**Kick-off: pallet-carrying automated guided vehicle**

A medicine factory wants driverless vehicles to move full pallets along its corridors, so that staff no longer push them by hand. We expect to build 24 a year, to order. It is a mid-priced product.

**The job**
- Carry 1000 kg, pallet included.
- Stop beside a fixed conveyor, on either side, and take or give one pallet sideways within 15 s.
- The plant's conveying height is 655 mm, and stations match it within 3 mm.
- Pallets are flat-bottomed: 960 × 1200 mm with the 1200 edge leading, or 1100 × 1100 mm.
- A pallet must stay aboard even if power fails.

**Travel**
- At least 0.9 m/s laden, indoors, on floor slopes up to 2 %.
- Follow the plant's magnetic tape and floor tags.
- Turn on the spot within a 4.5 m circle.
- Work 6 h between charges. The battery must be exchangeable without lifting gear.

**Size and mass**
- At most 2500 mm long, 1350 mm wide and 1200 mm high, so that people can see over it.
- At most 1000 kg empty.

**People**
- Staff walk in the same corridors. At travel speed it must stop before it touches someone in its path.
- Where it creeps up to a station, a touch may press a 70 mm test leg with no more than 400 N.
- No finger may reach a nip or a moving drive part. Gaps where pallets cross follow EN 619, 5 mm at most.

**Our shop**

We are a sheet-metal and machining shop. There is no money for moulds or press tools at this volume, and our tumbler takes nothing longer than 300 mm.

**Design reasoning**

**What the pallet and the corridor ask for**

The load is 1000 kg. I assume 760 kg for the empty vehicle, so 1760 kg rolls, or 17.3 kN on the floor. With 2 % rolling resistance and a 2 % slope, the drive must push 17.3 × 0.04 = 0.69 kN. The other hard cases are a pallet that fails to slow down on the deck, and a person in the way.

**Passing the pallet sideways**

A telescopic fork could reach into a station. With a full pallet's centre 1100 mm out and wheels 450 mm from the middle, it tips the vehicle with 9.81 × 0.65 = 6.4 kN m, while the vehicle's own weight holds only 7.5 × 0.45 = 3.4 kN m. A conveyor deck never carries the load outside the body, so I take rollers that lie along the vehicle.

Ten rollers of 60.3 × 2 mm tube stand at 120.65 mm pitch, which is what 34-link chain loops on 15-tooth sprockets give. A 960 pallet lies on eight of them. Each takes 1.23 kN and is stressed to about 48 MPa. The hard moment is a full pallet coming aboard from a station 3 mm low. I estimate that the end roller then takes some 3.5 kN, is stressed to about 140 MPa of the 235 that S235 allows, and bends about 4 mm, so the ribs beneath it stand 7.85 mm clear.

Ten motorised rollers would need ten drivers. One 300 W gearmotor under the deck drives the two middle rollers, and chain loops pass the motion outward. At 5 % friction the pallet needs 490 N, or 15 N m at the rollers; the gearmotor gives 48 N m. At 50 rpm the pallet moves at 0.158 m/s. The screws of the gearmotor's plate stand in slots, so its own weight tensions its chains while they are eased.

Acetal guides stand 1236 mm apart, which leaves 18 mm at each side of a 1200 pallet. They are screwed to posts of the deck frame, so the pallet doesn't push on the thin covers.

A steel blade rises at each side of the deck. A 1000 kg pallet at 0.158 m/s brings 12.5 J; into a stiffness of 2 kN/mm that makes 7 kN. The blade is 80 × 10 mm S355, struck 32 mm above its guide: 7000 × 32 / 1333 = 168 MPa. A crank lifts it 50 mm and stands on dead centre when the blade is up, so the pallet stays aboard without power. The stop motor's 5 N m gives 200 N at the pin, against a blade of about 1 kg.

**Three wheels, two helpers**

Two driven wheels amidships would turn in a smaller circle. They stand, though, where the battery should roll out. The 4.5 m circle allows one steered drive wheel at one end and two fixed load wheels at the other, 1350 mm apart. With the wheel at 90° the vehicle turns about the middle of its load axle, and its farthest corner sweeps a circle of just under 4 m. Two sprung castors at the drive wheel's end steady an off-centre load. They press with only 600 N each, so the drive wheel keeps its grip.

Traction: 0.69 kN at a 125 mm radius is 86 N m. A 1.5 kW servo through a 37.43:1 wheel reducer gives 143 N m rated. Its peak of 380 N m stays under the reducer's 400. The speed is 1.05 m/s.

Steering: the drive wheel carries about 8.4 kN laden. Turning a 100 mm wide tyre at standstill takes about 0.7 × 8400 × 0.025 = 147 N m. A 400 W servo, a 40:1 reducer and 22:108 gears give 210 N m at 90°/s. At the 500 N m peak the pinion sees 102 N m, and the reducer is rated for 120. The crossed roller bearing sees, in braking, 2.4 + 2 × 0.77 / 0.1475 + 0.44 × 8.4 = 16.5 kN equivalent, against 76.8 kN static.

The drive's cables drop through the bearing's bore. Their free loop is 0.8 m long, so 110° of steering twists them 138° a metre; the cable type allows 180°.

**Stopping for people**

The 8 N m brake on the motor gives 8 × 37.43 / 0.125 = 2.4 kN. From 1.05 m/s, with 0.2 s of reaction, the laden vehicle stops in 0.62 m, or about 0.7 m down a 2 % slope. The obstacle sensors' 1 m stop zone reaches 0.91 m beyond the bumper's face.

At stations the zones are muted and a speed monitor stops the vehicle above 0.2 m/s. A switching strip lies 12 mm under the face of a foam bumper, with 58 mm of firmer foam behind it, of which I count 50 mm as usable travel. Braking takes 15 mm. With 0.1 s of reaction the vehicle runs 35 mm in all; beyond about 0.17 s it would use up the travel, and the force climbs steeply before that. The reaction time must be measured.

**Plate, sheet and 24 a year**

A frame of square tube would need a large welding jig. I use laser-cut S235 plates, 4 and 5 mm for the hull and 12 mm at the wheels. The battery bay's bulkheads and the wheel plates have tabs that fit slots in the two side plates, and those slots set the wheels' heights. Holes that must be true are cut in a jig after welding.

The deck frame is a second weldment, bent mostly from 4 mm sheet. Its sills are 95 mm channels, stressed to about 10 MPa by the payload; handling and threads set the thickness. Covers are 2 mm DC01, flat, rolled or bent. The housings and waist panels stand 2 mm off the frame's sides and are shimmed there, because weldments of this size scatter. Many small pieces are tumbled, and large blanks that hands meet go through a deburring brush. The gears and the drive hub are C45, turned, the gears hobbed. Motors, reducers, bearings, wheels, chains and most controls are bought.

**Power, wiring and getting at things**

Four 12 V, 150 Ah blocks hold 7.2 kWh. Laden travel takes 345 N × 1.05 m/s = 362 W. With losses and controls I count 630 W, so 80 % of the charge lasts about 9 h. The blocks sit in a tray that rolls out through a side hatch onto a trolley. The battery's and the charging contacts' cables run along the right side and the low end's signal trunk along the left, and each end and the deck has a junction box with one plugged trunk.

The chassis comes first, then the bumpers, load wheels and castors. The drive unit is built on the bench and held from below by six M10 screws. The battery rolls in. The deck is built aside, set on two pins and held by four M12 screws; it comes off with its wiring. Covers go on last. The end shells are flaps on friction hinges, so that sensors and wiring can be reached without tools beyond a key.

**Check against the brief**

- Payload 1000 kg: the rollers, sills and slewing bearing carry it by the sums above, and each load wheel takes about 3.9 kN of its 11.8. The wheel forks and the hull aren't yet shown to do so; their stresses have to be worked out. A load test is still to be done.
- Transfer in 15 s: met by calculation, about 11 s with the last 94 mm at 0.03 m/s.
- Conveying height: met, 655 mm. The vehicle's lean as a pallet crosses from a station 3 mm low is to be tested.
- Both pallets: met. The 1100 one has 26 mm to each stop.
- Pallet held without power: met. In travel the raised blades stay up; during a transfer, with the blades down, the gearmotor's brake holds the rollers.
- Speed and slope: met, 1.05 m/s, with 143 N m for the 86 needed.
- Tape and tags: sensors for both are fitted; guidance is to be tested.
- Turning circle: met, 4.0 m.
- Six hours: met by calculation, about 9 h.
- Battery exchange: met, with a trolley at the right side.
- Size: met, 2256 long, 1207 wide over the screw heads and 1044 mm high over the joystick.
- Empty mass: 760 kg is an estimate. Adding up the pieces comes nearer 865 kg. Both are under 1000; to be weighed. At 865 kg the drive needs 91 N m, and the stop down a 2 % slope takes about 0.72 m, which still fits.
- Stopping at travel speed: met by calculation in straight travel. Missed for the sides, which swing out as it turns and have no sensor. Before release, each side must get area sensors that stop the vehicle in time. With the drive wheel at 90° and at full speed, the farthest corner would swing at 1.05 × 1.99 / 1.35 = 1.55 m/s, so the sensors' places, their zones and the speed in turns have to be worked out together.
- Bumper force: I estimate 250 N from handbook foam values; to be tested.
- Finger safety: missed in part. Gaps at the rollers narrow to under 5 mm, but a test finger still reaches the steering gears, one sprocket and one chain. These need guards before release. Those for the gears have to be worked out round the wheel bracket, whose corners sweep 2 mm under the pinion, and must leave the drive unit's screws within reach from below. The chain's must leave room to close its link and set its tension. Nor is the gap between deck and station shown to stay within 5 mm. How near the vehicle can stop has to be worked out, and a wider gap needs a bridging plate.
- Price: not costed; the bought units and the shop's hours have to be priced before release.
- Our shop: met, no piece needs a mould or press tool, and blanks that hands meet are brushed if they are too long for the tumbler.

Some smaller weaknesses stay open too. The stop anvils aren't hardened. The blade presses on them through 3.6 mm of acetal; the pressure at its upper edge has to be worked out, and if it is too high, the guide needs a steel lining there. Many screws have a short grip and rely on threadlocker. Those at the wheels, drives and deck must get a longer grip, or more or larger screws, if the preload that they keep proves too small by calculation. The heating and fusing of the current paths have to be calculated, and then proved on the first vehicle.

Several cables pass plain holes without a grommet. A chafed cable can short and start a fire, but at the marker reader and the station links a grommet's flange would lift the unit off its plate. So every cable wears a woven polyester sleeve where it passes a plain hole. The sleeve reaches 50 mm past the edge, or up to the unit that covers the hole, and is tied so that it can't slip. Its wall of 1 mm makes a 5 mm cable 7 mm thick, in a hole of 12. Sleeves, like ties, aren't drawn.

One cable passes 0.4 mm from a bridge's edge and could chafe there too. Before release a way must be found for it on which it can be tied well clear of the edge. The model doesn't have all that is needed before release yet: it still lacks the side sensors and the guards for the steering gears, sprocket and chain, and that one cable still runs close to the edge.

design.py (build123d, millimetres) builds the pieces and their assembly, and ends with product, the parts list, where each made piece names the folder of its shop programs. Its other words: bodies: what moves as one, the first standing still; joins: how the copies of a body hold; joints: a tree, each at 0 in the pose drawn; stops: copies that meet at the end of a range; loops: pins that close a linkage; couples: gears, screws, belts and cables; rolls: how it runs on the floor; cables: drawn only; order: each copy with the way it comes from, and how far; show: about six seconds of the product at work; along: threaded on before the wire is fixed; carries: the load of its use; yearly: how many are made in a year; spec: the ratings, loads, sizes and flows of such a product; drives: what moves each axis; tools: tool points with their payload. Part 1 of 5:

FILE: design.py
"""Pallet-carrying automated guided vehicle, 1000 kg: one steered drive wheel and a crosswise roller deck."""
import math
from functools import cache

from build123d import *


# Stock
SKIN, FOLD, HULL, PLATE, RIB, PAD, SLAB = 2, 4, 5, 6, 8, 12, 20  # sheet and plate; sheet is bent to an inside radius of one thickness
CLEAR = {3: 3.4, 4: 4.5, 5: 5.5, 6: 6.6, 8: 9, 10: 11, 12: 13.5}  # clearance holes
PITCH = {3: 0.5, 4: 0.7, 5: 0.8, 6: 1, 8: 1.25, 10: 1.5, 12: 1.75, 20: 2.5}  # coarse threads
CLINCH = {4: (5.4, 7.9, 2), 5: (6.4, 8.7, 2)}  # self-clinching nuts: hole, body, height
WELD_NUT_HOLE, WELD_NUT_PILOT = 14.8, (14.7, 1.4)  # DIN 929 M12: its hole, and the collar that centres it there
STANDOFF_D, COVER_HOLE = 4.2, 5  # covers on a weldment have wide holes for M4
COVER_GAP, SHIM_W, SHIM_TAIL = 2, 14, 18  # covers stand so far off the welded frame's sides, and are shimmed at their screws
LEAD_IN, PILOT_PLAY, PRESS = 0.5, 0.03, 0.02  # holes that grip a pin or a bearing are so much under size
EDGE_BREAK = 0.3  # cut edges that a hand meets are broken so far; blanks too large or heavy for the tumbler are brushed
CABLE_HOLE, CABLE_BEND = 12, 3.4  # a cable bends to so many diameters

# Body
NEAR = -950  # face of the low end
FAR = 1130  # face of the tall end
BODY_W, DECK_W, WAIST_W, CORNER_R = 1120, 1200, 880, 90
CLEARANCE, SHOULDER_Z, DECK_Z, CONVEY_Z = 55, 445, 540, 655

# End flaps and what they carry; y counts inward from the end face
FLAP_Z, FLAP_DEPTH = 195, 115
FITTING_X = 305  # sensors, locks and hinges stand in two upright rows
SENSOR_Z, SENSOR_W, SENSOR_H, SENSOR_DEPTH = 348, 78, 44, 62
WINDOW_W, WINDOW_H = 88, 54
SENSOR_SETBACK, SENSOR_SCREWS_Y = 3, (33, 53)
LAMP_X, LAMP_Z, LAMP_W, LAMP_H, LAMP_RISE, LAMP_PITCH = 370, 255, 95, 46, 14, 60
LOCK_Z, LOCK_D, LOCK_FLAT, LOCK_HEAD, LOCK_GRIP, LOCK_CAM = 412, 16, 13.5, 19, 16.2, 30
KEEPER_Y = LOCK_GRIP - 0.5
HINGE_L, HINGE_R, HINGE_LEAF, HINGE_PITCH, HINGE_REACH = 70, 6, 3, 24, 18
HINGE_PIN_D, HINGE_PLAY = 6, 0.06
HINGE_BLOCK_DEPTH = 36
BRACKET_Z, BRACKET_H, BRACKET_FOOT, KEEPER_LAP = 325, 100, 36, 8
RAIL_TOP = 170
HINGE_Z = RAIL_TOP + SLAB + HINGE_R
BUMPER_W, BUMPER_H, BUMPER_DEPTH, BUMPER_Z, BUMPER_R = 1120, 110, 88, 114, 12
CARRIER_W, CARRIER_H, CARRIER_R, GLUE_GAP = 1060, 70, 12, 0.2
STRIP_W, STRIP_H, STRIP_T, STRIP_COVER = 1040, 25, 12, 12  # switching strip, and the foam ahead of it
STRIP_SEAT, CORE_L, CORE_GAP = BUMPER_DEPTH - STRIP_COVER - STRIP_T, 495, 20  # the foam behind the strip is its overtravel
STRIP_WAY_D = 16  # for its lead, through carrier and rail
BUMPER_SCREWS = [(-360, 23), (-120, -23), (120, -23), (360, 23)]
JUNCTION_W, JUNCTION_H, JUNCTION_T, JUNCTION_Z, TRUNK_PLUG_L = 150, 50, 30, 250, 25

# Chassis
FRAME_Y = (NEAR + FLAP_DEPTH, FAR - FLAP_DEPTH)
INSIDE_X, FLOOR_TOP, UNDER_TOP = BODY_W / 2 - HULL, CLEARANCE + HULL, SHOULDER_Z - FOLD
BAY_Y, BAY_L = -70, 760  # middle and length of the battery bay
BULKHEAD_Y = (BAY_Y - BAY_L / 2 - HULL, BAY_Y + BAY_L / 2)
TAB_Z, TAB_L, TAB_PLAY = (140, 360), 50, 0.2
AXLE_TABS, MOUNT_TABS = (-80, 50), (-100, 180)  # along y, from the load axle and from the steering axis
JACK_PAD_W = 80
END_BULKHEAD_Z, END_WINDOW = 160, (400, 290, 420)  # the conveyor's gearmotor passes the window
GROMMET_X, GROMMET_Z, GROMMET_D = 495, 402, 50
OPENING_W, OPENING_Y = 740, (-790, 985)  # in the top plate
HATCH_W, HATCH_H, HATCH_Z, HATCH_OPENING = 750, 356, 235, (720, 80, 385)
HATCH_SCREWS = [(y, z) for y in (-340, 0, 340) for z in (-167, 167)]
DRIVE_HATCH_AT, DRIVE_HATCH, DRIVE_OPENING, DRIVE_HATCH_PITCH = (590, 212), (420, 284), (380, 254), (400, 200)  # the drive wheel passes the opening
LINK_Y, LINK_Z, LINK_W, LINK_H = -560, 415, 80, 26  # optical station links
CHARGE_Y, CHARGE_Z, CHARGE_W, CHARGE_H = -760, 340, 70, 100  # charging contacts
CHARGE_PITCH, CHARGE_STUD_L, CHARGE_BOSS_D, CHARGE_BOSS_L, CHARGE_WAY_D = 32, 24, 16, 10, 18  # their M6 studs pass the side plate in insulating bosses
READER_AT, READER_W, READER_H = (-400, -380), 80, 25  # floor marker reader

# Load wheels and castors
WHEEL_D, AXLE_Y, TRACK = 250, -690, 900
LOAD_WHEEL_W, LOAD_HUB_L, AXLE_D, AXLE_THREAD, AXLE_THREAD_L = 60, 70, 25, 20, 33
AXLE_HEAD_D, AXLE_HEAD_L, AXLE_FLATS = 36, 10, 30
AXLE_PLATE_Z, AXLE_PLATE_END = 270, -580
CHEEK_T, CHEEK_R, CHEEK_W, CHEEK_FOOT, CHEEK_NOSE_R = RIB, 10, 150, 65, 35
CHEEK_BOLT_X, CHEEK_SLOT = 43, (2, 10.2)  # a dowel in the slot of each cheek sets the wheel's toe
CHEEK_BOLTS = [(CHEEK_BOLT_X, y) for y in (-48, 48)]
CASTOR_X, CASTOR_Y, CASTOR_H, CASTOR_D, CASTOR_TRAIL, CASTOR_HOLES = 445, 900, 190, 125, 38, (80, 60)
SHELF_X, SHELF_Y = 370, 810

# Steering
STEER_Y, STEER_RANGE = 660, 110
MOUNT_Z, MOUNT_Y, MOUNT_OPENING, RIB_SETBACK = 352, (-175, 255), (270, -135, 215), 14  # y counts from the steering axis
STEER_PLATE_W, STEER_PLATE_Y, STEER_PLATE_BORE, RECESS = 370, (-145, 230), 165, 3
UNIT_BOLT_X, LOCATING_PIN_L = 162, 24
UNIT_BOLTS = [(x, y) for x in (-UNIT_BOLT_X, UNIT_BOLT_X) for y in (-115, 85, 200)]  # from below, so that the unit drops out under the deck
UNIT_DOWELS = [(x, -15) for x in (-UNIT_BOLT_X, UNIT_BOLT_X)]
SLEW_D, SLEW_OD, SLEW_B, SLEW_RACE, SLEW_INNER_PCD, SLEW_OUTER_PCD, SLEW_HOLES = 90, 210, 25, 147.5, 112, 187, 12
SLEW_SEAT = SLEW_OD + 0.15
CAP_SINK = (14, 8.6)  # counterbore for M8, DIN 974
MODULE, GEAR_TEETH, PINION_TEETH, BACKLASH = 2.5, 108, 22, 0.15
GEAR_W, GEAR_BOSS_D, GEAR_BOSS_H, GEAR_SPIGOT_H, GEAR_BORE = 25, 134, 3, 6, 70
PINION_W, PINION_HUB_D, PINION_L, PINION_BORE, PINION_SINK = 26, 40, 56, 22, (30, 9)  # counterbore for the shaft's end screw and washer
GEAR_CENTRES = MODULE * (GEAR_TEETH + PINION_TEETH) / 2
SLEW_Z = MOUNT_Z - SLAB + RECESS - SLEW_B
GEAR_Z = SLEW_Z - GEAR_BOSS_H - GEAR_W
STOP_CIRCLE_R, STOP_PIN_D, STOP_PIN_L, STOP_PIN_DEPTH, SWITCH_PROUD = 117, 16, 40, 18, 1.5
LIMIT_ANGLE, HARD_STOP_ANGLE = 116, 126  # each way from straight ahead; the pin trips the switch at 112 and meets the stop at 118
STEER_FLANGE, STEER_PILOT, STEER_PCD, STEER_REDUCER_L, STEER_RATIO = 90, 80, 100, 105, 40
KEY_W, KEY_RISE, KEYWAY_RISE = 6, 2.5, 2.8  # DIN 6885 for shafts of 17 to 22
STEERED_CABLES = [(14, -14, -10), (6, 0, 2), (5, 8, 9), (5, 16, 16)]  # motor, encoder, brake, guide sensor: diameter, and place in the bush
BUSH_D, BUSH_H, BUSH_NECK, BUSH_GRIP, CABLE_FLOOR_R = 80, 18, 10, 0.4, 42
LOOP_R, LOOP_Y, CLAMP_Y = 105, 480, 730  # their service loop: radius, middle of its turn, fixed end
CLAMP_W, CLAMP_L, CLAMP_H, CLAMP_PITCH, CLAMP_WAY_Z = 80, 24, 22, 64, 10

# Traction; u runs along the drive axle towards the motor
TYRE_W, TYRE_BORE, TYRE_GRIP, HUB_RIM_D, HUB_LIP = 100, 190, 0.2, 166, (198, 4)
HUB_WEB_U, HUB_PILOT, HUB_PCD, HUB_SCREWS = (-38, -24), 63, 85, 8
WEB_U, WEB_W, WEB_NOSE_R = 62, 220, 100  # the upright of the wheel bracket
TOP_U, TOP_W, CABLE_SLOT = (-110, 100), 250, 44  # its top
TOP_SCREWS = [(u, v * side) for u, v in ((35, 70), (-35, 70), (-90, 28)) for side in (-1, 1)]
TOP_DOWELS, DOWEL_D = [(-76, -66), (-76, 66)], 10
REDUCER_D, REDUCER_FLANGE, REDUCER_PCD, REDUCER_END, DRIVE_RATIO = 130, 180, 158, 112, 37.43
REDUCER_ANGLES = [quarter + side for quarter in range(0, 360, 90) for side in (-15, 15)]
DRIVE_MOTOR_L, BRAKE_L, BRAKE_PCD, BRAKE_LEVER_U, ENCODER_L = 150, 42.8, 90, 26, 24
TRACER_W, TRACER_FOOT, TRACER_DROP, TRACER_R = 80, 62, 232, 6  # bracket of a guide sensor
TRACER_V, TRACER_PITCH, TRACER_SCREW_V, TRACER_SCREW_DROP = 155, 50, 46, 215
NEAR_TRACER_Y = -780

# Battery
BLOCK_L, BLOCK_W, BLOCK_H, BLOCK_PITCH, POST_X, POST_H = 485, 170, 240, 170, 200, 20  # 12 V 150 Ah monoblocs
POST_THREAD, POST_FUSE_H = 14, 24
PACKER_L, PACKER_H, PACKER_T, PACKER_Z = 440, 100, 3, 70  # foam takes up the blocks' scatter; drawn as fitted
TRAY_W, TRAY_L, TRAY_H = BLOCK_L + 2 * (FOLD + PACKER_T), 4 * BLOCK_PITCH + 2 * (FOLD + PACKER_T), 140
TRACK_L, TRACK_W, TRACK_H, TRACK_PITCH, TRACK_SCREW_X = 1060, 40, 26, 460, 505
TRACK_SLOT = 4  # a round hole locates each track, and a slot at the hatch end takes up the scatter of its screws' distance
TRAY_Z = FLOOR_TOP + TRACK_H
STRAP_W, STRAP_SCREW_Z, STRAP_PITCH, SETTING = 60, 115, 32, 4  # strap and latches are set in slots
LATCH_W, LATCH_FOOT, LATCH_H, LATCH_PITCH, LATCH_SCREW_X, LATCH_SCREW_Z = 90, 50, 100, 50, 32, 85
PLUG_AT, PLUG_L, PLUG_W, PLUG_T, PLUG_SCREWS, POLE_PITCH = (220, 100), 60, 54, 26, (14, 46), 32  # on the tray's right wall
HANDLE_Z, HANDLE_PITCH, HANDLE_FOOT = 110, 120, 12
TRAY_RAIL_Z, TRAY_PLAY, TRAY_LEAD_IN = 102.5, 2, (125, 13)  # the tray rolls out to the right, between rails that flare at the hatch
TRAY_BAR_X, TRAY_BAR_H, TRAY_BAR_LEG_Y, TRAY_BAR_LEG = 330, 26, 364, (14, 20)

# Roller deck
CHAIN_PITCH, SPROCKET_TEETH, CHAIN_LINKS = 12.7, 15, 34  # ISO 606 08B-1
ROLLERS, ROLLER_D, ROLLER_WALL = 10, 60.3, 2
ROLLER_PITCH = (CHAIN_LINKS - SPROCKET_TEETH) / 2 * CHAIN_PITCH
ROLLER_Z = CONVEY_Z - ROLLER_D / 2
ROLLER_X = [(k - (ROLLERS - 1) / 2) * ROLLER_PITCH for k in range(ROLLERS)]
ROLLER_AXLE_D, ROLLER_AXLE_PLAY, ROLLER_SPAN, ROLLER_TAP_DEPTH = 20, 0.04, 1450, 22  # ground to f7
BEARING_OD, BEARING_B = 42, 12  # 6004
SPACER_D, SPACER_BORE, SPACER_L, ROLLER_FLOAT = 26, 20.5, 12.5, 0.5  # a roller floats so far at each end
HEAD_L, HUB_FLANGE, SPIGOT_L, ROWS = 52, 6, 16, (9, 33)  # sprocket head and plain hub, from their outer faces
AXLE_STUB = SPACER_L + ROLLER_FLOAT
ROLLER_TAIL, TOMMY_D, TOMMY_Z, FAR_ROOM = 22, 6, 8, 6  # the axle's far end floats in its slot, so the walls may be 4 off
COLLAR_D, COLLAR_L = 32, 14  # DIN 705
ROLLER_END = ROLLER_SPAN / 2 - AXLE_STUB
TUBE_L = 2 * ROLLER_END - HEAD_L - HUB_FLANGE - FAR_ROOM
DECK_TOP = CONVEY_Z - 20  # of the side beams and the filler strips
FRAME_H, AXLE_H, TRAY_WALL_H = DECK_TOP - DECK_Z, ROLLER_Z - DECK_Z, 108
FILLER_W, FILLER_H, BEAM_LIP = 54, 24, 20  # strips and lips leave 3 to the rollers, and under 5 at their tops, EN 619
LOAD_SENSOR_Y, LOAD_SENSOR_D = -300, 18
BEAM_L, BEAM_FLANGE, BEAM_X = 1700, 198, DECK_W / 2 - SKIN - COVER_GAP  # side beams
SILL_FLANGE, SILL_BOLT_X, SILL_BOLT_SETBACK, ACCESS_D = 60, 402, 160, 24
SILL_X, DECK_PIN_D, DECK_PIN_L, DECK_PIN_SETBACK, DECK_PIN_SLOT = WAIST_W / 2 - SKIN - COVER_GAP, 12, 20, 200, (8, 12.5)
WAIST_SETBACK, WAIST_RETURN, WAIST_SCREW_Y, WAIST_SCREW_Z = 120, 45, 28, (474, 511)
COMB_Y, COMB_NOTCH, COMB_SKIRT, COMB_WINDOW = -649, 68, (744, 90), 108
GEARMOTOR_Z = ROLLER_Z - ROLLER_PITCH * math.sin(math.radians(60))
GEARMOTOR_PILOT, GEARMOTOR_HOLES, MOTOR_PLATE_W, MOTOR_PLATE_H, TAKE_UP = 60, 84, 210, 116, 6
MOTOR_BOLTS = [(x, drop) for x in (-85, 85) for drop in (0, 45)]  # in line with the waist, whose panel gives the way to them
DECK_BOX_X, DECK_BOX_Z, BUTTON_WAY_X, BUTTON_WAY_Z, BUTTON_WAY_D = -240, 520, -345, 490, 24  # junction box, and the way to it from the near housing
BRIDGE_Y, BRIDGE_Z, BRIDGE_W, BRIDGE_H, BRIDGE_LANES = (-150, 250, LOOP_Y, CLAMP_Y), 503, 40, 20, (DECK_BOX_X, -100)  # carry the deck's cables and the steering's loop
TRAY_FLANGE_W, TRAY_FLANGE_H = 990, 70
MOTOR_WELL = (130, 770, 862)  # opening for the steering motor

# Pallet stops; their drives hang under the side beams
CRANK_Z, CRANK_R, CRANK_T, CRANK_HUB_R, CRANK_TIP_R, CRANK_PIN_D, CRANK_PIN_L = 500, 25, 12, 12, 7.5, 8, 12
STOP_MOTOR_X, STOP_MOTOR_L, CRANK_X, STOP_MOTOR_PCD, STOP_MOTOR_BOSS, STOP_SHAFT_D = 554, 113, 563, 35, 25, 8
BLADE_W, BLADE_T, BLADE_H, BLADE_SLOT_Z, BLADE_SLOT = 80, 10, 170, 10, (CRANK_R + 2, CRANK_PIN_D + 0.3)
BLADE_WINDOW, SWITCH_Y, SWITCH_LAP, SWITCH_GAP = (16, 1, 61), 22, 3, 1  # a switch is made in the last 3 of the blade's travel
SWITCH_Z = (CRANK_Z - CRANK_R - BLADE_SLOT_Z + SWITCH_LAP, CRANK_Z + CRANK_R + BLADE_WINDOW[1] - SWITCH_LAP)  # down, up
GIB_T, GIB_W, GIB_Z, GIB_PLAY, GIB_SCREW_Y, GIB_SCREW_Z, KEEPER_H = 14, 120, 548, 0.2, 50, (12, 42), 52
GIB_X, GIB_H = DECK_W / 2 - BLADE_T - GIB_T, DECK_TOP - GIB_Z
BLADE_X, BLADE_WAY = GIB_X + GIB_PLAY, BLADE_W + 8
STOP_RIB_L, STOP_RIB_TOE, ANVIL_W = 178, 14, GIB_W + 1 + 2 * RIB
ROLLER_SAG = 4  # the ribs stand under the middle of the end rollers, which bend so far as a pallet comes aboard
STOP_GUARD_W, STOP_GUARD_DEPTH, STOP_GUARD_EAR, STOP_GUARD_SCREW = 200, 89, 24, (84, 16)
STOP_BRACKET_W, STOP_BRACKET_FOOT, STOP_BRACKET_H, STOP_BRACKET_SCREWS = 100, 36, 82, [(-22, -40), (-22, 40)]
STOP_LEADS_AT = (460, 38)  # grommet in the side beam

# Housings; y counts inward from the end face, z up from the deck
DECK_L = 1300  # between the housings
HOOD_DEPTH, HOOD_EAVE, HOOD_H, SLOPE = -DECK_L / 2 - NEAR, 200, 245, 15
TOWER_DEPTH, TOWER_BOX, TOWER_FLAT, TOWER_H = FAR - DECK_L / 2, 330, 60, 460
APRON_Z, GUARD_W = 120, 1180  # lower edge of the walls that face the pallet; width of the chain guard below it
HOOD_COVER_W, HOOD_COVER_Z, HOOD_COVER_RISE = 910, 38, 1.5  # lies on the hood's face and slope, and its bend stands so far over the eave
FACE_SCREW_X, FACE_SCREW_Z = (-420, 0, 420), 50
SIDE_SCREW_Y, SIDE_SCREW_Z = (690, 835), 20  # from the middle of the deck
BUTTON_X, BUTTON_Y, BUTTON_HOLE = 500, 72, 22.3
GUIDE_L, GUIDE_H, GUIDE_T, GUIDE_Z, GUIDE_TAPER, GUIDE_ANGLE = 1180, 112, 30, 187, 62, 20
GUIDE_POST_X, GUIDE_SCREW_Z, GUIDE_SINK = (-490, -120, 120, 490), (-34, 34), (15.5, 13.5)
GUIDE_SCREWS = [(x, z) for x in GUIDE_POST_X for z in GUIDE_SCREW_Z]
GUIDE_HOLE, SLEEVE_L = 11.5, 18  # steel sleeves carry the screws' pull, and let the guide grow with heat
GUIDE_LIFT, GUIDE_SPACER_D, GUIDE_SPACER_L, GUIDE_WAY_D = 2, 24, 8, 32  # the guides stand on the frame's posts, clear of the housings
POST_Y, POST_FACE, POST_Z, POST_BACK = DECK_L / 2 - GUIDE_LIFT + GUIDE_SPACER_L, (-14, 19), (128, 235), (75, 100)
BRACE_Y, BRACE_L, BRACE_H = 815, 180, 60
COVER_W, COVER_H, COVER_Z, COVER_LAP = 1120, 84, 298, 20  # wiring cover above the ledge
COVER_SCREW_X = (-548, -180, 180, 548)
LID_W, LID_H, LID_Z, LID_LAP = 940, 310, 222, 24
LID_SCREWS = [(x, z) for x in (-458, 0, 458) for z in (-143, 143)]
CONSOLE_W, CONSOLE_L, CONSOLE_FROM, CONSOLE_LAP = 800, 220, 20, 20  # operator's panel, down the slope from its top
CONSOLE_SCREWS = [(x, y) for x in (-390, 390) for y in (-100, 100)]
SCREEN_W, SCREEN_H, SCREEN_X, SCREEN_SCREWS = 192, 138, 60, (208, 120)
JOYSTICK_AT, KEY_SWITCH_AT, RESET_AT, FAR_BUTTON_AT = (-315, 30), (-260, 65), (-260, -30), (485, 85)
BEACON_X, BEACON_L, BEACON_W = -335, 125, 24  # status lamp on the flat of the top
ANTENNA_X, ANTENNA_STUD = 250, 16

# Controls
RACK_Y, RACK_W, RACK_H, RACK_FOOT = 905, 1000, 355, 40
RACK_SCREWS = [(side * x, RACK_Y - 24) for side in (-1, 1) for x in (95, 280, 470)]
DUCT_W, DUCT_Y = 720, (915, 1000)  # cable opening in the far tray
DEVICES = {  # x and z of the middle; width, height, depth
    "Charge contactor": (467, 690, 50, 70, 60), "Isolator": (395, 690, 70, 70, 60), "Fuse": (330, 700, 48, 90, 40), "Main contactor": (270, 690, 56, 70, 70),
    "Distribution block": (195, 690, 70, 70, 50), "Traction driver": (90, 720, 110, 150, 55), "Steering driver": (-20, 705, 80, 120, 40),
    "Conveyor driver": (-115, 705, 80, 120, 40), "Converter": (330, 830, 160, 90, 45), "Horn": (-440, 690, 60, 60, 35), "Precharge unit": (190, 850, 70, 50, 60),
}
EAR = 7  # a device's screws stand this far beyond its case
ISOLATOR_SHAFT, ISOLATOR_REACH = 6, FAR - 2 * SKIN - RACK_Y  # its square shaft runs to a handle on the lid
DIN_X, DIN_Z, DIN_L, DIN_SCREW_X = -190, 850, 390, 183
MODULES = {"Terminal strip": (-290, 130, 90, 70), "Safety relay": (-195, 45, 90, 110), "Controller": (-110, 110, 90, 75), "Radio": (-38, 25, 90, 70)}  # x; width, height, depth
BOARD_X, BOARD_Z, BOARD_W, BOARD_H, BOARD_T, BOARD_R, BOARD_LIFT, BOARD_HOLE = -280, 690, 160, 100, 1.6, 2, 10, 3.2
BOARD_HOLES = [(x, y) for x in (-75, 0, 75) for y in (-45, 45)]
BOARD_TERMINAL_X, BOARD_TERMINAL_Y, BOARD_BUS_X = (63, 46, 21, -32), 49, 79  # supply, stop motors, outputs, inputs; RS-485

# Load
PALLET_W, PALLET_L, PALLET_H, PALLET_X = 960, 1200, 150, -20
BOX_W, BOX_L, BOX_H, BOX_X, BOX_Y, STACK = 375, 460, 77, -195, (-290, 180), 10
TOP_BOX_AT = (-232, 95)

BASE = (Align.CENTER, Align.CENTER, Align.MIN)
CUT = Mode.SUBTRACT
BOTH = (-1, 1)


def panel(u0, u1, v0, v1, r=0, mode=Mode.ADD):
    """A rectangle of the open sketch, by its edges."""
    with Locations(((u0 + u1) / 2, (v0 + v1) / 2)):
        if r:
            RectangleRounded(abs(u1 - u0), abs(v1 - v0), r, mode=mode)
        else:
            Rectangle(abs(u1 - u0), abs(v1 - v0), mode=mode)


def holes(d, points):
    """Round holes in the open sketch."""
    with Locations(*points):
        Circle(d / 2, mode=CUT)


def block(x0, x1, y0, y1, z0, z1, mode=Mode.ADD):
    """A box of the open part, by its faces."""
    with Locations(((x0 + x1) / 2, (y0 + y1) / 2, (z0 + z1) / 2)):
        Box(abs(x1 - x0), abs(y1 - y0), abs(z1 - z0), mode=mode)


def rod(d, z0, z1, points=((0, 0),), mode=Mode.ADD):
    """Upright cylinders of the open part."""
    with Locations(*[(x, y, (z0 + z1) / 2) for x, y in points]):
        Cylinder(d / 2, abs(z1 - z0), mode=mode)


def polar(d, angles):
    return [(d / 2 * math.cos(math.radians(a)), d / 2 * math.sin(math.radians(a))) for a in angles]


def circle_of(d, count, start=0):
    return polar(d, [start + 360 * k / count for k in range(count)])


def grid(w, h):
    return [(x * w / 2, y * h / 2) for x in BOTH for y in BOTH]


def seats(way, points):
    """Places for screws whose heads look that way."""
    return [Plane(p, z_dir=way).location for p in points]


def folded(corners, t, r):
    """Section of sheet that is bent at the corners to an inside radius r; its thickness lies to their left."""
    front = [Vector(*p) for p in corners]
    ways = [(b - a).normalized() for a, b in zip(front, front[1:])]
    lefts = [Vector(-w.Y, w.X) for w in (ways[0], *ways, ways[-1])]
    back = [p + (a + b) * t / (1 + a.dot(b)) for p, a, b in zip(front, lefts, lefts[1:])]
    with BuildSketch() as section:
        Polygon(*front, *back[::-1], align=None)
        for p, q, a, b in zip(front[1:], back[1:], ways, ways[1:]):
            outer, inner = (p, q) if a.cross(b).Z > 0 else (q, p)
            fillet(section.vertices().sort_by_distance(inner)[0], r)
            fillet(section.vertices().sort_by_distance(outer)[0], r + t)
    return section.sketch


def break_edges(part, t, size, free=lambda middle: True):
    """Breaks the free cut edges of the open part, a sheet t thick, on both of its faces. Size 0 leaves the blank as it is cut."""
    def across(edge):
        return abs(edge.length - t) < 0.001

    if size:
        rims = [face for face in part.faces() if any(map(across, face.edges())) and 2 * face.area < t * sum(edge.length for edge in face.edges())]
        chamfer([edge for face in rims for edge in face.edges() if not across(edge) and not edge.is_closed and free(edge @ 0.5)], size)


def rise(run):
    return run * math.tan(math.radians(SLOPE))


def on_stop_circle(angles):
    """Points on the steering stops' circle, by the steering angle at which the pin passes them."""
    return polar(2 * STOP_CIRCLE_R, [a - 90 for a in angles])


# Frames of the sub-assemblies
TURNED = Rot(0, 0, 180)
ENDS = [Pos(0, NEAR, 0), Pos(0, FAR, 0) * TURNED]
SIDES = [Location(), TURNED]
HOOD, TOWER = [end * Pos(0, 0, DECK_Z) for end in ENDS]
DECK = Pos(0, 0, DECK_Z)
STEER = Pos(0, STEER_Y, 0)
DRIVE = STEER * Pos(0, 0, WHEEL_D / 2) * Rot(0, 90, 0)
RACK = Plane((0, RACK_Y, DECK_Z + FOLD), x_dir=(-1, 0, 0), z_dir=(0, 1, 0)).location
HOOD_SLOPE = Pos(0, SKIN, HOOD_EAVE) * Rot(SLOPE, 0, 0)
TOWER_EAVE = TOWER_H - rise(TOWER_BOX - TOWER_FLAT - SKIN)
TOWER_SLOPE = Pos(0, TOWER_BOX - TOWER_FLAT, TOWER_H) * Rot(SLOPE, 0, 0)
CONSOLE = TOWER_SLOPE * Pos(0, -CONSOLE_FROM - CONSOLE_L / 2, 0)
HOOD_PROFILE = [(SKIN, HOOD_EAVE), (SKIN + (HOOD_H - HOOD_EAVE) / rise(1), HOOD_H), (HOOD_DEPTH, HOOD_H)]
TOWER_PROFILE = [(SKIN, TOWER_EAVE), (TOWER_BOX - TOWER_FLAT, TOWER_H), (TOWER_BOX, TOWER_H), (TOWER_BOX, HOOD_H), (TOWER_DEPTH, HOOD_H)]
NEAR_BUTTONS = [HOOD_SLOPE * Pos(side * BUTTON_X, BUTTON_Y, 0) for side in BOTH]
FAR_BUTTONS = [TOWER_SLOPE * Pos(side * FAR_BUTTON_AT[0], -FAR_BUTTON_AT[1], 0) for side in BOTH]
FACE_SCREWS = seats((0, -1, 0), [(x, 0, FACE_SCREW_Z) for x in FACE_SCREW_X])
COVER_SCREWS = seats((0, 1, 0), [(x, TOWER_BOX + SKIN, COVER_Z) for x in COVER_SCREW_X])
BEACON = Pos(BEACON_X, TOWER_BOX - TOWER_FLAT / 2, TOWER_H)
BEACON_HOLES = [(side * (BEACON_L / 2 - 15), 0) for side in BOTH]
ANTENNA = Pos(ANTENNA_X, TOWER_BOX - TOWER_FLAT / 2, TOWER_H)
ISOLATOR_AT = (-DEVICES["Isolator"][0], DEVICES["Isolator"][1] - DECK_Z - LID_Z)  # on the lid


def side_screws(depth):
    """In the side walls of a housing of that depth; x points to the edge from which the shim goes in."""
    return [Plane((side * DECK_W / 2, depth + DECK_L / 2 - y, SIDE_SCREW_Z), x_dir=(0, 0, -1), z_dir=(side, 0, 0)).location for side in BOTH for y in SIDE_SCREW_Y]


# Covers


@cache
def housing_form(profile, inset):
    """The solid shape of a housing under its roof line, less inset all round its sides and end."""
    half, depth = DECK_W / 2 - inset, profile[-1][0]
    with BuildPart() as form:
        with BuildSketch(Plane.YZ) as side:
            Polygon((0, 0), (depth, 0), *profile[::-1], (0, profile[0][1]), align=None)
            for before, corner in zip(profile, profile[1:]):
                hollow = corner[1] < before[1]
                fillet(side.vertices().sort_by_distance(corner)[0], SKIN if hollow else 2 * SKIN)
        extrude(amount=half, both=True)
        with BuildSketch() as plan:
            panel(-half, half, inset, depth + SKIN)
            fillet(plan.vertices().group_by(Axis.Y)[0], CORNER_R - inset)
        extrude(amount=TOWER_H + SKIN, mode=Mode.INTERSECT)
    return form.part


def housing_wall(profile):
    """The band round the end and the sides, rolled at its corners."""
    depth = profile[-1][0]
    with BuildPart() as wall:
        skin = [f for f in housing_form(tuple(profile), 0).faces() if abs(f.normal_at().Z) < 0.01 and f.normal_at().Y < 0.01]
        thicken(skin, amount=-SKIN)
        with Locations(*FACE_SCREWS, *side_screws(depth)):
            Hole(COVER_HOLE / 2, 2 * SKIN)
    return wall.part


def break_wall_edges(wall, profile, size):
    """Breaks the lower rim of a housing's open wall, its service opening and its ends below the apron; the other edges are welded to the roof and dressed."""
    eave, depth = profile[0][1], profile[-1][0]
    if size:
        break_edges(wall, SKIN, size, lambda middle: middle.Z < SKIN or (abs(middle.X) < DECK_W / 2 - CORNER_R and middle.Z < eave - SKIN))
        with BuildSketch() as corners:
            with Locations(*[(side * (DECK_W / 2 - inset), depth) for side in BOTH for inset in (0, SKIN)]):
                RegularPolygon(size, 4)
        extrude(corners.sketch, amount=APRON_Z, mode=CUT)


def housing_roof(profile, buttons, guard=False):
    """The folded sheet inside the band: slope, top and the wall that faces the pallet."""
    depth = profile[-1][0]
    with BuildPart() as roof:
        with BuildSketch(Plane.YZ):
            add(folded([(depth, APRON_Z), *profile[::-1]], SKIN, SKIN))
        extrude(amount=DECK_W / 2 - SKIN, both=True)
        if guard:  # reaches down between the rollers and keeps fingers from the chains
            with BuildSketch(Plane.XZ.offset(-depth)):
                panel(-GUARD_W / 2, GUARD_W / 2, AXLE_H, APRON_Z)
                holes(COMB_NOTCH, [(x, AXLE_H) for x in ROLLER_X])
            extrude(amount=SKIN)
        with BuildSketch(Plane(Pos(0, *profile[0]) * Rot(SLOPE, 0, 0))):  # round corners, as they lie on the slope
            radius = CORNER_R - SKIN
            reach = radius / math.cos(math.radians(SLOPE))
            for side in BOTH:
                panel(side * (DECK_W / 2 - CORNER_R), side * DECK_W / 2, -1, reach)
            with Locations(*[(side * (DECK_W / 2 - CORNER_R), reach) for side in BOTH]):
                Ellipse(reach, radius, rotation=90, mode=CUT)
        extrude(amount=2 * SKIN, both=True, mode=CUT)
        with Locations(*buttons):
            Hole(BUTTON_HOLE / 2, 2 * SKIN)
        with Locations(*seats((0, 1, 0), [(x, depth, GUIDE_Z + z) for x, z in GUIDE_SCREWS])):
            Hole(GUIDE_WAY_D / 2, SKIN)
    return roof.part


def make_hood_wall(edge=EDGE_BREAK):
    half = HOOD_COVER_W / 2 - COVER_LAP
    with BuildPart() as wall:
        add(housing_wall(HOOD_PROFILE))
        with BuildSketch(Plane.XZ):
            panel(-half, half, TRAY_FLANGE_H, HOOD_H, 10)  # service opening to the chains and the rollers' screws
        extrude(amount=-SKIN, mode=CUT)
        break_wall_edges(wall, HOOD_PROFILE, edge)
    return wall.part


def make_hood_roof(edge=EDGE_BREAK):
    half, slope = HOOD_COVER_W / 2 - COVER_LAP, math.dist(*HOOD_PROFILE[:2])
    with BuildPart() as roof:
        add(housing_roof(HOOD_PROFILE, NEAR_BUTTONS, guard=True))
        with BuildSketch(Plane(HOOD_SLOPE)):
            panel(-half, half, -COVER_LAP, slope - COVER_LAP, 10)  # the same opening
        extrude(amount=-SKIN, mode=CUT)
        break_edges(roof, SKIN, edge)
    return roof.part


def make_hood_cover(edge=EDGE_BREAK):
    with BuildPart() as cover:
        with BuildSketch(Plane.YZ):
            add(folded([(0, HOOD_COVER_Z), (0, HOOD_EAVE + HOOD_COVER_RISE), HOOD_PROFILE[1]], SKIN, SKIN))
        extrude(amount=HOOD_COVER_W / 2, both=True)
        with Locations(*FACE_SCREWS):
            Hole(COVER_HOLE / 2, 2 * SKIN)
        break_edges(cover, SKIN, edge)
    return cover.part


def make_tower_wall(edge=EDGE_BREAK):
    with BuildPart() as wall:
        add(housing_wall(TOWER_PROFILE))
        with BuildSketch(Plane.XZ):
            with Locations((0, LID_Z)):
                RectangleRounded(LID_W - 2 * LID_LAP, LID_H - 2 * LID_LAP, 12)  # service opening
                with Locations(*LID_SCREWS):
                    Circle(CLINCH[5][0] / 2)
        extrude(amount=-SKIN, mode=CUT)
        break_wall_edges(wall, TOWER_PROFILE, edge)
    return wall.part


def make_tower_roof(edge=EDGE_BREAK):
    with BuildPart() as roof:
        add(housing_roof(TOWER_PROFILE, FAR_BUTTONS))
        with BuildSketch(Plane(CONSOLE)):
            RectangleRounded(CONSOLE_W - 2 * CONSOLE_LAP, CONSOLE_L - 2 * CONSOLE_LAP, 10)
            with Locations(*CONSOLE_SCREWS):
                Circle(CLINCH[5][0] / 2)
        extrude(amount=-SKIN, mode=CUT)
        with BuildSketch(Plane.XZ.offset(-TOWER_BOX)):
            with Locations((0, COVER_Z)):
                with GridLocations(COVER_SCREW_X[3] - COVER_SCREW_X[2], 0, 3, 1):
                    RectangleRounded(320, COVER_H - 2 * COVER_LAP, 10)  # hand holes to the wiring
        extrude(amount=SKIN, mode=CUT)
        with Locations(*COVER_SCREWS):
            Hole(CLINCH[5][0] / 2, 3 * SKIN)
        with Locations(BEACON):
            Hole(CABLE_HOLE / 2, 2 * SKIN)
            with Locations(*BEACON_HOLES):
                Hole(CLINCH[4][0] / 2, 2 * SKIN)
        with Locations(ANTENNA):
            Hole(ANTENNA_STUD / 2 + 0.25, 2 * SKIN)
        break_edges(roof, SKIN, edge)
    return roof.part


def make_wiring_cover(edge=EDGE_BREAK):
    with BuildPart() as cover:
        with BuildSketch():
            RectangleRounded(COVER_W, COVER_H, 4)
            holes(CLEAR[5], [(x, 0) for x in COVER_SCREW_X])
        extrude(amount=SKIN)
        break_edges(cover, SKIN, edge)
    return cover.part


def make_lid(edge=EDGE_BREAK):
    with BuildPart() as lid:
        with BuildSketch():
            RectangleRounded(LID_W, LID_H, 10)
            holes(CLEAR[5], LID_SCREWS)
            holes(BUTTON_HOLE, [ISOLATOR_AT])
            with Locations((-230, -60), (230, 60)):
                with GridLocations(0, 14, 1, 6):
                    SlotOverall(110, 5, mode=CUT)  # air for the motor drivers
        extrude(amount=SKIN)
        break_edges(lid, SKIN, edge)
    return lid.part


def make_console(edge=EDGE_BREAK):
    with BuildPart() as console:
        with BuildSketch():
            RectangleRounded(CONSOLE_W, CONSOLE_L, 8)
            holes(CLEAR[5], CONSOLE_SCREWS)
            holes(BUTTON_HOLE, [JOYSTICK_AT, KEY_SWITCH_AT, RESET_AT])
            with Locations((SCREEN_X, 0)):
                Rectangle(SCREEN_W, SCREEN_H, mode=CUT)
                holes(CLEAR[4], grid(*SCREEN_SCREWS))
        extrude(amount=SKIN)
        break_edges(console, SKIN, edge)
    return console.part


def make_pallet_guide():
    """Its back lies on z = 0."""
    half, drop = GUIDE_L / 2, GUIDE_TAPER * math.tan(math.radians(GUIDE_ANGLE))
    with BuildPart() as guide:
        with BuildSketch(Plane.XZ):
            Polygon((-half, 0), (half, 0), (half, GUIDE_T - drop), (half - GUIDE_TAPER, GUIDE_T), (GUIDE_TAPER - half, GUIDE_T), (-half, GUIDE_T - drop), align=None)
        extrude(amount=GUIDE_H / 2, both=True)
        with Locations(*[(x, y, GUIDE_T) for x, y in GUIDE_SCREWS]):
            CounterBoreHole(GUIDE_HOLE / 2, GUIDE_SINK[0] / 2, GUIDE_SINK[1])
    return guide.part


def make_flap_wall(edge=EDGE_BREAK):
    half = BODY_W / 2
    with BuildPart() as wall:
        with BuildSketch(Plane.XY.offset(FLAP_Z)):
            add(folded([(-half, FLAP_DEPTH), (-half, 0), (half, 0), (half, FLAP_DEPTH)], SKIN, CORNER_R - SKIN))
        extrude(amount=SHOULDER_Z - FLAP_Z)
        with BuildSketch(Plane.XZ):
            with Locations(*[(side * FITTING_X, LOCK_Z) for side in BOTH]):
                Circle(LOCK_D / 2 + 0.1)
                Rectangle(2 * LOCK_D, LOCK_FLAT + 0.2, mode=Mode.INTERSECT)
            for side in BOTH:
                with Locations((side * FITTING_X, SENSOR_Z)):
                    RectangleRounded(WINDOW_W, WINDOW_H, 6)
                with Locations((side * LAMP_X, LAMP_Z)):
                    Circle(CABLE_HOLE / 2)
                    with GridLocations(LAMP_PITCH, 0, 2, 1):
                        Circle(CLEAR[4] / 2)
                with Locations((side * FITTING_X, HINGE_Z)):
                    Rectangle(HINGE_L + 2, 2 * HINGE_R + 2)  # notch for the knuckle
                    with Locations((0, HINGE_REACH)):
                        with GridLocations(HINGE_PITCH, 0, 3, 1):
                            Circle(CLEAR[4] / 2)
        extrude(amount=-SKIN, mode=CUT)
        break_edges(wall, SKIN, edge)
    return wall.part


def make_flap_shoulder(edge=EDGE_BREAK):
    with BuildPart() as shoulder:
        with BuildSketch() as plan:
            panel(SKIN - BODY_W / 2, BODY_W / 2 - SKIN, SKIN, FLAP_DEPTH)
            fillet(plan.vertices().group_by(Axis.Y)[0], CORNER_R - SKIN)
        extrude(amount=-SKIN)
        break_edges(shoulder, SKIN, edge)
    return shoulder.part


def make_waist_panel(edge=EDGE_BREAK):
    half = WAIST_W / 2
    with BuildPart() as waist:
        with BuildSketch(Plane.XY.offset(1)):
            add(folded([(-half, WAIST_RETURN), (-half, 0), (half, 0), (half, WAIST_RETURN)], SKIN, SKIN))
        extrude(amount=DECK_Z - SHOULDER_Z - 2)
        with Locations(*seats((1, 0, 0), [(0, WAIST_SCREW_Y, z - SHOULDER_Z) for z in WAIST_SCREW_Z])):
            Hole(COVER_HOLE / 2, WAIST_W)
        break_edges(waist, SKIN, edge)
    return waist.part


def make_battery_hatch(edge=EDGE_BREAK):
    with BuildPart() as hatch:
        with BuildSketch():
            RectangleRounded(HATCH_W, HATCH_H, 10)
            holes(CLEAR[5], HATCH_SCREWS)
            with Locations((-220, 110), (220, 110)):
                with GridLocations(0, 14, 1, 4):
                    SlotOverall(140, 5, mode=CUT)  # vents for charging gas
        extrude(amount=SKIN)
        break_edges(hatch, SKIN, edge)
    return hatch.part


def make_drive_hatch(edge=EDGE_BREAK):
    with BuildPart() as hatch:
        with BuildSketch():
            RectangleRounded(*DRIVE_HATCH, 10)
            holes(CLEAR[5], grid(*DRIVE_HATCH_PITCH))
        extrude(amount=SKIN)
        break_edges(hatch, SKIN, edge)
    return hatch.part


def make_bumper_foam():
    """Soft open-cell polyurethane, 10 kPa at 40%, with a sprayed skin; its bare back, through which it breathes, lies on z = 0."""
    with BuildPart() as foam:
        with BuildSketch():
            RectangleRounded(BUMPER_W, BUMPER_H, BUMPER_R + 3)
        extrude(amount=BUMPER_DEPTH)
        fillet(foam.edges().group_by(Axis.Z)[-1], BUMPER_R)
        with BuildSketch():
            RectangleRounded(CARRIER_W + 2 * GLUE_GAP, CARRIER_H + 2 * GLUE_GAP, CARRIER_R)
        extrude(amount=PLATE, mode=CUT)
        with BuildSketch():
            SlotOverall(STRIP_W, STRIP_H)
        extrude(amount=STRIP_SEAT + STRIP_T, mode=CUT)  # channel for the switching strip
    return foam.part


def make_bumper_core():
    """Firm open-cell polyurethane, 30 kPa at 40%. Fills half of the channel behind the switching strip, whose lead passes between the two cores."""
    with BuildPart() as core:
        with BuildSketch(Plane.XZ):
            panel(0, CORE_L, 0, STRIP_SEAT - PLATE)
        extrude(amount=STRIP_H / 2, both=True)
    return core.part


def make_bumper_carrier():
    with BuildPart() as carrier:
        with BuildSketch():
            RectangleRounded(CARRIER_W, CARRIER_H, CARRIER_R)
            holes(6, BUMPER_SCREWS)
            holes(STRIP_WAY_D, [(0, 0)])
        extrude(amount=PLATE)
    return carrier.part


def make_sensor_bracket():
    """Carries an obstacle sensor, and is the keeper of the lock above it."""
    web = SENSOR_W / 2
    with BuildPart() as bracket:
        with BuildSketch():
            add(folded([(web + BRACKET_FOOT, FLAP_DEPTH), (web, FLAP_DEPTH), (web, KEEPER_Y), (LOCK_CAM - KEEPER_LAP, KEEPER_Y)], SKIN, SKIN))
        extrude(amount=BRACKET_H)
        block(0, web + SKIN, 0, LOCK_GRIP + 5, 0, BRACKET_H - 30, CUT)
        with BuildSketch(Plane.YZ.offset(web)):
            with Locations((SENSOR_SCREWS_Y[0], SENSOR_Z - BRACKET_Z)):
                Circle(CLEAR[4] / 2)
            with Locations((SENSOR_SCREWS_Y[1], SENSOR_Z - BRACKET_Z)):
                SlotCenterToCenter(3, CLEAR[4], rotation=90)  # to aim the beam
        extrude(amount=SKIN, mode=CUT)
        with Locations(*BRACKET_SCREWS):
            Hole(CLEAR[5] / 2, 2 * SKIN)
    return bracket.part


BRACKET_SCREWS = seats((0, -1, 0), [(SENSOR_W / 2 + BRACKET_FOOT - 12, FLAP_DEPTH - SKIN, z) for z in (15, BRACKET_H - 15)])
SENSOR_BRACKETS = [Pos(side * FITTING_X, 0, BRACKET_Z) for side in BOTH]


# Chassis: one weldment


def side_plate():
    """Lies in the y-z plane; its noses close the ends of the bumper rails."""
    with BuildSketch() as outline:
        panel(NEAR + FOLD, FAR - FOLD, CLEARANCE + FOLD, RAIL_TOP - FOLD)
        chamfer(outline.vertices(), FOLD)
        panel(*FRAME_Y, CLEARANCE, UNDER_TOP)
        width, low, high = HATCH_OPENING
        panel(BAY_Y - width / 2, BAY_Y + width / 2, low, high, 12, CUT)
        with Locations(*[(y + HULL / 2, z) for y in BULKHEAD_Y for z in TAB_Z]):
            Rectangle(HULL + TAB_PLAY, TAB_L + TAB_PLAY, mode=CUT)
        for y, z, tabs in ((AXLE_Y, AXLE_PLATE_Z, AXLE_TABS), (STEER_Y, MOUNT_Z, MOUNT_TABS), (CASTOR_Y, CASTOR_H, (0,))):  # these set the wheels' heights and places
            with Locations(*[(y + tab, z + PAD / 2) for tab in tabs]):
                Rectangle(TAB_L + TAB_PLAY, PAD + TAB_PLAY, mode=CUT)
        with Locations(DRIVE_HATCH_AT):
            RectangleRounded(*DRIVE_OPENING, 20, mode=CUT)
            holes(5, grid(*DRIVE_HATCH_PITCH))
        holes(5, [(BAY_Y + y, HATCH_Z + z) for y, z in HATCH_SCREWS])
        holes(CABLE_HOLE, [(LINK_Y, LINK_Z)])
        holes(4, [(LINK_Y + y, LINK_Z) for y, _ in LINK_HOLES])
    return outline.sketch


def make_left_side_plate(edge=EDGE_BREAK):
    with BuildPart() as plate:
        with BuildSketch(Plane.YZ):
            add(side_plate())
        extrude(amount=HULL)
        break_edges(plate, HULL, edge)
    return plate.part


def make_right_side_plate(edge=EDGE_BREAK):
    with BuildPart() as plate:
        with BuildSketch(Plane.YZ):
            add(side_plate())
            holes(CHARGE_WAY_D, [(CHARGE_Y, CHARGE_Z + z) for _, z in CHARGE_POLES])
            holes(5, [(CHARGE_Y, CHARGE_Z + z) for _, z in CHARGE_HOLES])
        extrude(amount=HULL)
        break_edges(plate, HULL, edge)
    return plate.part


def make_floor_plate(edge=EDGE_BREAK):
    with BuildPart() as floor:
        with BuildSketch():
            Rectangle(2 * INSIDE_X, BAY_L + 2 * HULL)
            for x0, x1 in ((-510, -325), (-215, 215), (325, 510)):
                panel(x0, x1, 65 - TRACK_PITCH / 2, TRACK_PITCH / 2 - 65, 30, CUT)
            holes(5, TRACK_SCREWS + [(READER_AT[0] + x, READER_AT[1] - BAY_Y + y) for x, y in READER_HOLES])
            holes(5, [(side * (LATCH_X + LATCH_SCREW_X), y * LATCH_PITCH / 2) for side in BOTH for y in BOTH])
            holes(CABLE_HOLE, [(READER_AT[0], READER_AT[1] - BAY_Y)])
        extrude(amount=HULL)
        break_edges(floor, HULL, edge)
    return floor.part


def make_bay_bulkhead():
    with BuildPart() as bulkhead:
        with BuildSketch(Plane.XZ):
            panel(-INSIDE_X, INSIDE_X, FLOOR_TOP, UNDER_TOP)
            with Locations(*[(0, z) for z in TAB_Z]):
                Rectangle(BODY_W, TAB_L)
            for side in BOTH:
                panel(side * 40, side * 440, 125, 335, 30, CUT)
            holes(GROMMET_D, [(x, GROMMET_Z) for x in (-GROMMET_X, GROMMET_X, PLUG_X)])
        extrude(amount=-HULL)
    return bulkhead.part


def make_end_bulkhead(edge=EDGE_BREAK):
    with BuildPart() as bulkhead:
        with BuildSketch(Plane.XZ):
            panel(-INSIDE_X, INSIDE_X, END_BULKHEAD_Z, UNDER_TOP)
            width, low, high = END_WINDOW
            panel(-width / 2, width / 2, low, high, 20, CUT)
            holes(5, [((at * screw).position.X, (at * screw).position.Z) for at in SENSOR_BRACKETS for screw in BRACKET_SCREWS])
            holes(4, [(x, JUNCTION_Z) for x, _ in JUNCTION_HOLES])
        extrude(amount=-HULL)
        break_edges(bulkhead, HULL, edge)
    return bulkhead.part


def make_top_plate(edge=EDGE_BREAK):
    with BuildPart() as plate:
        with BuildSketch():
            panel(-BODY_W / 2, BODY_W / 2, *FRAME_Y)
            panel(-OPENING_W / 2, OPENING_W / 2, *OPENING_Y, 12, CUT)
            holes(WELD_NUT_HOLE, SILL_BOLTS)
            holes(DECK_PIN_D, DECK_PINS)
        extrude(amount=FOLD)
        break_edges(plate, FOLD, edge)
    return plate.part

def make_axle_plate():
    """Its origin lies over the load axle."""
    with BuildPart() as plate:
        with BuildSketch():
            panel(-INSIDE_X, INSIDE_X, FRAME_Y[0] + HULL - AXLE_Y, AXLE_PLATE_END - AXLE_Y)
            with Locations(*[(0, y) for y in AXLE_TABS]):
                Rectangle(BODY_W, TAB_L)
            for side in BOTH:
                panel(side * 60, side * 330, -95, 70, 30, CUT)
            holes(12, [(wheel * TRACK / 2 + side * (LOAD_HUB_L / 2 + x), y) for wheel in BOTH for side in BOTH for x, y in CHEEK_BOLTS])
            holes(DOWEL_D - PRESS, FORK_DOWELS)
            holes(6, [(side * TRACER_PITCH / 2, NEAR_TRACER_Y + TRACER_SCREW_V - AXLE_Y) for side in BOTH])
        extrude(amount=PAD)
    return plate.part


def make_castor_shelf():
    """Its origin lies on the castor's swivel axis."""
    with BuildPart() as shelf:
        with BuildSketch() as outline:
            panel(SHELF_X - CASTOR_X, INSIDE_X - CASTOR_X, SHELF_Y - CASTOR_Y, FRAME_Y[1] - HULL - CASTOR_Y)
            fillet(outline.vertices().group_by(Axis.X)[0].sort_by(Axis.Y)[0], 30)
            panel(0, BODY_W / 2 - CASTOR_X, -TAB_L / 2, TAB_L / 2)
            holes(8, grid(*CASTOR_HOLES))
        extrude(amount=PAD / 2, both=True)
    return shelf.part


def make_mounting_plate():
    with BuildPart() as plate:
        with BuildSketch():
            panel(-INSIDE_X, INSIDE_X, *MOUNT_Y)
            with Locations(*[(0, y) for y in MOUNT_TABS]):
                Rectangle(BODY_W, TAB_L)
            width, y0, y1 = MOUNT_OPENING
            panel(-width / 2, width / 2, y0, y1, 20, CUT)
            for side in BOTH:
                panel(side * 215, side * 505, y0 + 10, y1 - 10, 50, CUT)
            holes(10, UNIT_BOLTS)
            holes(DOWEL_D - PRESS, UNIT_DOWELS)
        extrude(amount=PAD)
    return plate.part


def make_mounting_rib():
    with BuildPart() as rib:
        with BuildSketch(Plane.XZ):
            panel(-INSIDE_X, INSIDE_X, 0, UNDER_TOP - MOUNT_Z - PAD)
        extrude(amount=RIB / 2, both=True)
    return rib.part


def make_jack_pad():
    """Its origin lies in the corner of side plate and bay bulkhead."""
    with BuildPart() as pad:
        with BuildSketch() as outline:
            panel(0, JACK_PAD_W, 0, JACK_PAD_W)
            fillet(outline.vertices().sort_by_distance((0, 0))[-1], 30)
        extrude(amount=RIB)
    return pad.part


def make_tray_rail():
    """Lies along a bay bulkhead, and guides the battery tray; its origin is the middle of the bay."""
    edge, (run, flare) = TRAY_L / 2 + TRAY_PLAY, TRAY_LEAD_IN
    with BuildPart() as rail:
        with BuildSketch():
            Polygon((-LATCH_X, edge), (INSIDE_X - run, edge), (INSIDE_X, edge + flare), (INSIDE_X, BAY_L / 2), (-LATCH_X, BAY_L / 2), align=None)
            with Locations((TRAY_BAR_X, TRAY_BAR_LEG_Y)):
                Rectangle(PLATE + 1, TRAY_BAR_LEG[0] + 2, mode=CUT)
        extrude(amount=HULL / 2, both=True)
    return rail.part


def make_bumper_rail(edge=EDGE_BREAK):
    with BuildPart() as rail:
        with BuildSketch(Plane.YZ):
            add(folded([(FLAP_DEPTH, RAIL_TOP), (0, RAIL_TOP), (0, CLEARANCE), (FLAP_DEPTH, CLEARANCE)], FOLD, FOLD))
        extrude(amount=BODY_W / 2, both=True)
        with BuildSketch(Plane.XZ):
            with Locations((0, BUMPER_Z)):
                Circle(STRIP_WAY_D / 2)
                with Locations(*BUMPER_SCREWS):
                    Circle(CLEAR[6] / 2)
        extrude(amount=-FOLD, mode=CUT)
        with BuildSketch(Plane.XY.offset(RAIL_TOP)):
            with Locations((0, FLAP_DEPTH - JUNCTION_T / 2 - 3)):
                SlotOverall(JUNCTION_W, 18)  # cables to the junction box
        extrude(amount=-FOLD, mode=CUT)
        break_edges(rail, FOLD, edge)
    return rail.part


def make_hinge_block():
    """Its origin lies under the hinge's pin."""
    with BuildPart() as pad:
        with BuildSketch():
            panel(-HINGE_L / 2, HINGE_L / 2, SKIN, SKIN + HINGE_BLOCK_DEPTH)
            holes(4, [(k * HINGE_PITCH, HINGE_REACH) for k in (-1, 0, 1)])
        extrude(amount=SLAB)
    return pad.part


SILL_BOLTS = [(side * SILL_BOLT_X, y) for y in (NEAR + SILL_BOLT_SETBACK, FAR - SILL_BOLT_SETBACK) for side in BOTH]
DECK_PINS = [(SILL_BOLT_X, y) for y in (NEAR + DECK_PIN_SETBACK, FAR - DECK_PIN_SETBACK)]
FORK_DOWELS = [(wheel * TRACK / 2 + side * (LOAD_HUB_L / 2 + CHEEK_BOLT_X), 0) for wheel in BOTH for side in BOTH]
LINK_HOLES = [(side * (LINK_W / 2 - 8), 0) for side in BOTH]
CHARGE_HOLES = [(0, side * (CHARGE_H / 2 - 10)) for side in BOTH]
CHARGE_POLES = [(0, side * CHARGE_PITCH / 2) for side in BOTH]
READER_HOLES = [(side * (READER_W / 2 - 10), side * (READER_W / 2 - 10)) for side in BOTH]
JUNCTION_HOLES = [(side * (JUNCTION_W / 2 + EAR), 0) for side in BOTH]
TRACK_SCREWS = grid(2 * TRACK_SCREW_X, TRACK_PITCH)
LATCH_X, PLUG_X = TRAY_W / 2, (TRAY_W + PLUG_T) / 2

# Load wheels


def make_fork_cheek():
    """Its origin lies on the axle, in the face that bears on the wheel."""
    top = AXLE_PLATE_Z - WHEEL_D / 2
    with BuildPart() as cheek:
        with BuildSketch(Plane.XZ):
            add(folded([(CHEEK_FOOT, top), (0, top), (0, -CHEEK_NOSE_R)], CHEEK_T, CHEEK_R))
        extrude(amount=CHEEK_W / 2, both=True)
        with BuildSketch(Plane.YZ):
            panel(-CHEEK_W / 2, CHEEK_W / 2, top - 45, top)
            add(tapered_lug(CHEEK_W, top - 45, CHEEK_NOSE_R))
            Circle(AXLE_D / 2, mode=CUT)
        extrude(amount=CHEEK_FOOT, mode=Mode.INTERSECT)
        with Locations(*[(x, y, top) for x, y in CHEEK_BOLTS]):
            Hole(CLEAR[12] / 2, 2 * CHEEK_T)
        with BuildSketch(Plane.XY.offset(top)):
            with Locations((CHEEK_BOLT_X, 0)):
                SlotCenterToCenter(*CHEEK_SLOT)
        extrude(amount=-CHEEK_T, mode=CUT)
    return cheek.part


def tapered_lug(width, height, radius):
    """A round nose about the origin, whose flanks run up to that width at that height."""
    touch = math.atan2(height, width / 2) - math.acos(radius / math.hypot(width / 2, height))
    x, y = radius * math.cos(touch), radius * math.sin(touch)
    with BuildSketch() as lug:
        with BuildLine():
            Polyline((x, y), (width / 2, height), (-width / 2, height), (-x, y))
            ThreePointArc((-x, y), (0, -radius), (x, y))
        make_face()
    return lug.sketch


AXLE_SHANK = LOAD_HUB_L + 2 * CHEEK_T - 2


def make_load_axle():
    """The underside of its head lies on z = 0."""
    r, end = (AXLE_D - PILOT_PLAY) / 2, AXLE_SHANK + AXLE_THREAD_L
    with BuildPart() as axle:
        with BuildSketch(Plane.XZ):
            Polygon((0, -AXLE_HEAD_L), (AXLE_HEAD_D / 2, -AXLE_HEAD_L), (AXLE_HEAD_D / 2, 0), (r, 0), (r, AXLE_SHANK - 1), (r - 1, AXLE_SHANK),
                    (AXLE_THREAD / 2, AXLE_SHANK), (AXLE_THREAD / 2, end - 2), (AXLE_THREAD / 2 - 2, end), (0, end), align=None)
        revolve(axis=Axis.Z)
        for side in BOTH:
            block(side * AXLE_FLATS / 2, side * AXLE_HEAD_D, -AXLE_HEAD_D, AXLE_HEAD_D, -AXLE_HEAD_L, 0, CUT)
    return axle.part


# Steered drive unit


def involute_gear(teeth):
    """20 degree teeth, one of them on +x."""
    pitch, pressure = MODULE * teeth / 2, math.radians(20)
    base, tip, root = pitch * math.cos(pressure), pitch + MODULE, pitch - 1.25 * MODULE
    start = max(base, root)

    def flank(r, middle, side):
        roll = math.acos(base / max(r, base))
        half = (math.pi * MODULE / 2 - BACKLASH) / (2 * pitch) + math.tan(pressure) - pressure - math.tan(roll) + roll
        return (r * math.cos(middle + side * half), r * math.sin(middle + side * half))

    edges, step = [], 2 * math.pi / teeth
    for k in range(teeth):
        edges += [Edge.make_three_point_arc(*[flank(r, k * step, side) for r in (start, (start + tip) / 2, tip)]) for side in BOTH]
        gap = [flank(start, k * step, 1), flank(start, (k + 1) * step, -1)]
        if root < start:
            gap[1:1] = [flank(root, k * step, 1), flank(root, (k + 1) * step, -1)]
        edges += [Edge.make_line(a, b) for a, b in [(flank(tip, k * step, -1), flank(tip, k * step, 1)), *zip(gap, gap[1:])]]
    return Face(Wire(edges))


INNER_RING_HOLES, OUTER_RING_HOLES = circle_of(SLEW_INNER_PCD, SLEW_HOLES), circle_of(SLEW_OUTER_PCD, SLEW_HOLES, 15)
STOP_PIN_AT, SWITCHES_AT, HARD_STOPS_AT = on_stop_circle([0]), on_stop_circle([-LIMIT_ANGLE, 0, LIMIT_ANGLE]), on_stop_circle([-HARD_STOP_ANGLE, HARD_STOP_ANGLE])
STEER_REDUCER_HOLES = [(x, GEAR_CENTRES + y) for x, y in circle_of(STEER_PCD, 4, 45)]
TOP_TRACER_HOLES = [(side * TRACER_PITCH / 2, TRACER_V - TRACER_SCREW_V) for side in BOTH]
REDUCER_HOLES, HUB_HOLES = polar(REDUCER_PCD, REDUCER_ANGLES), circle_of(HUB_PCD, HUB_SCREWS)
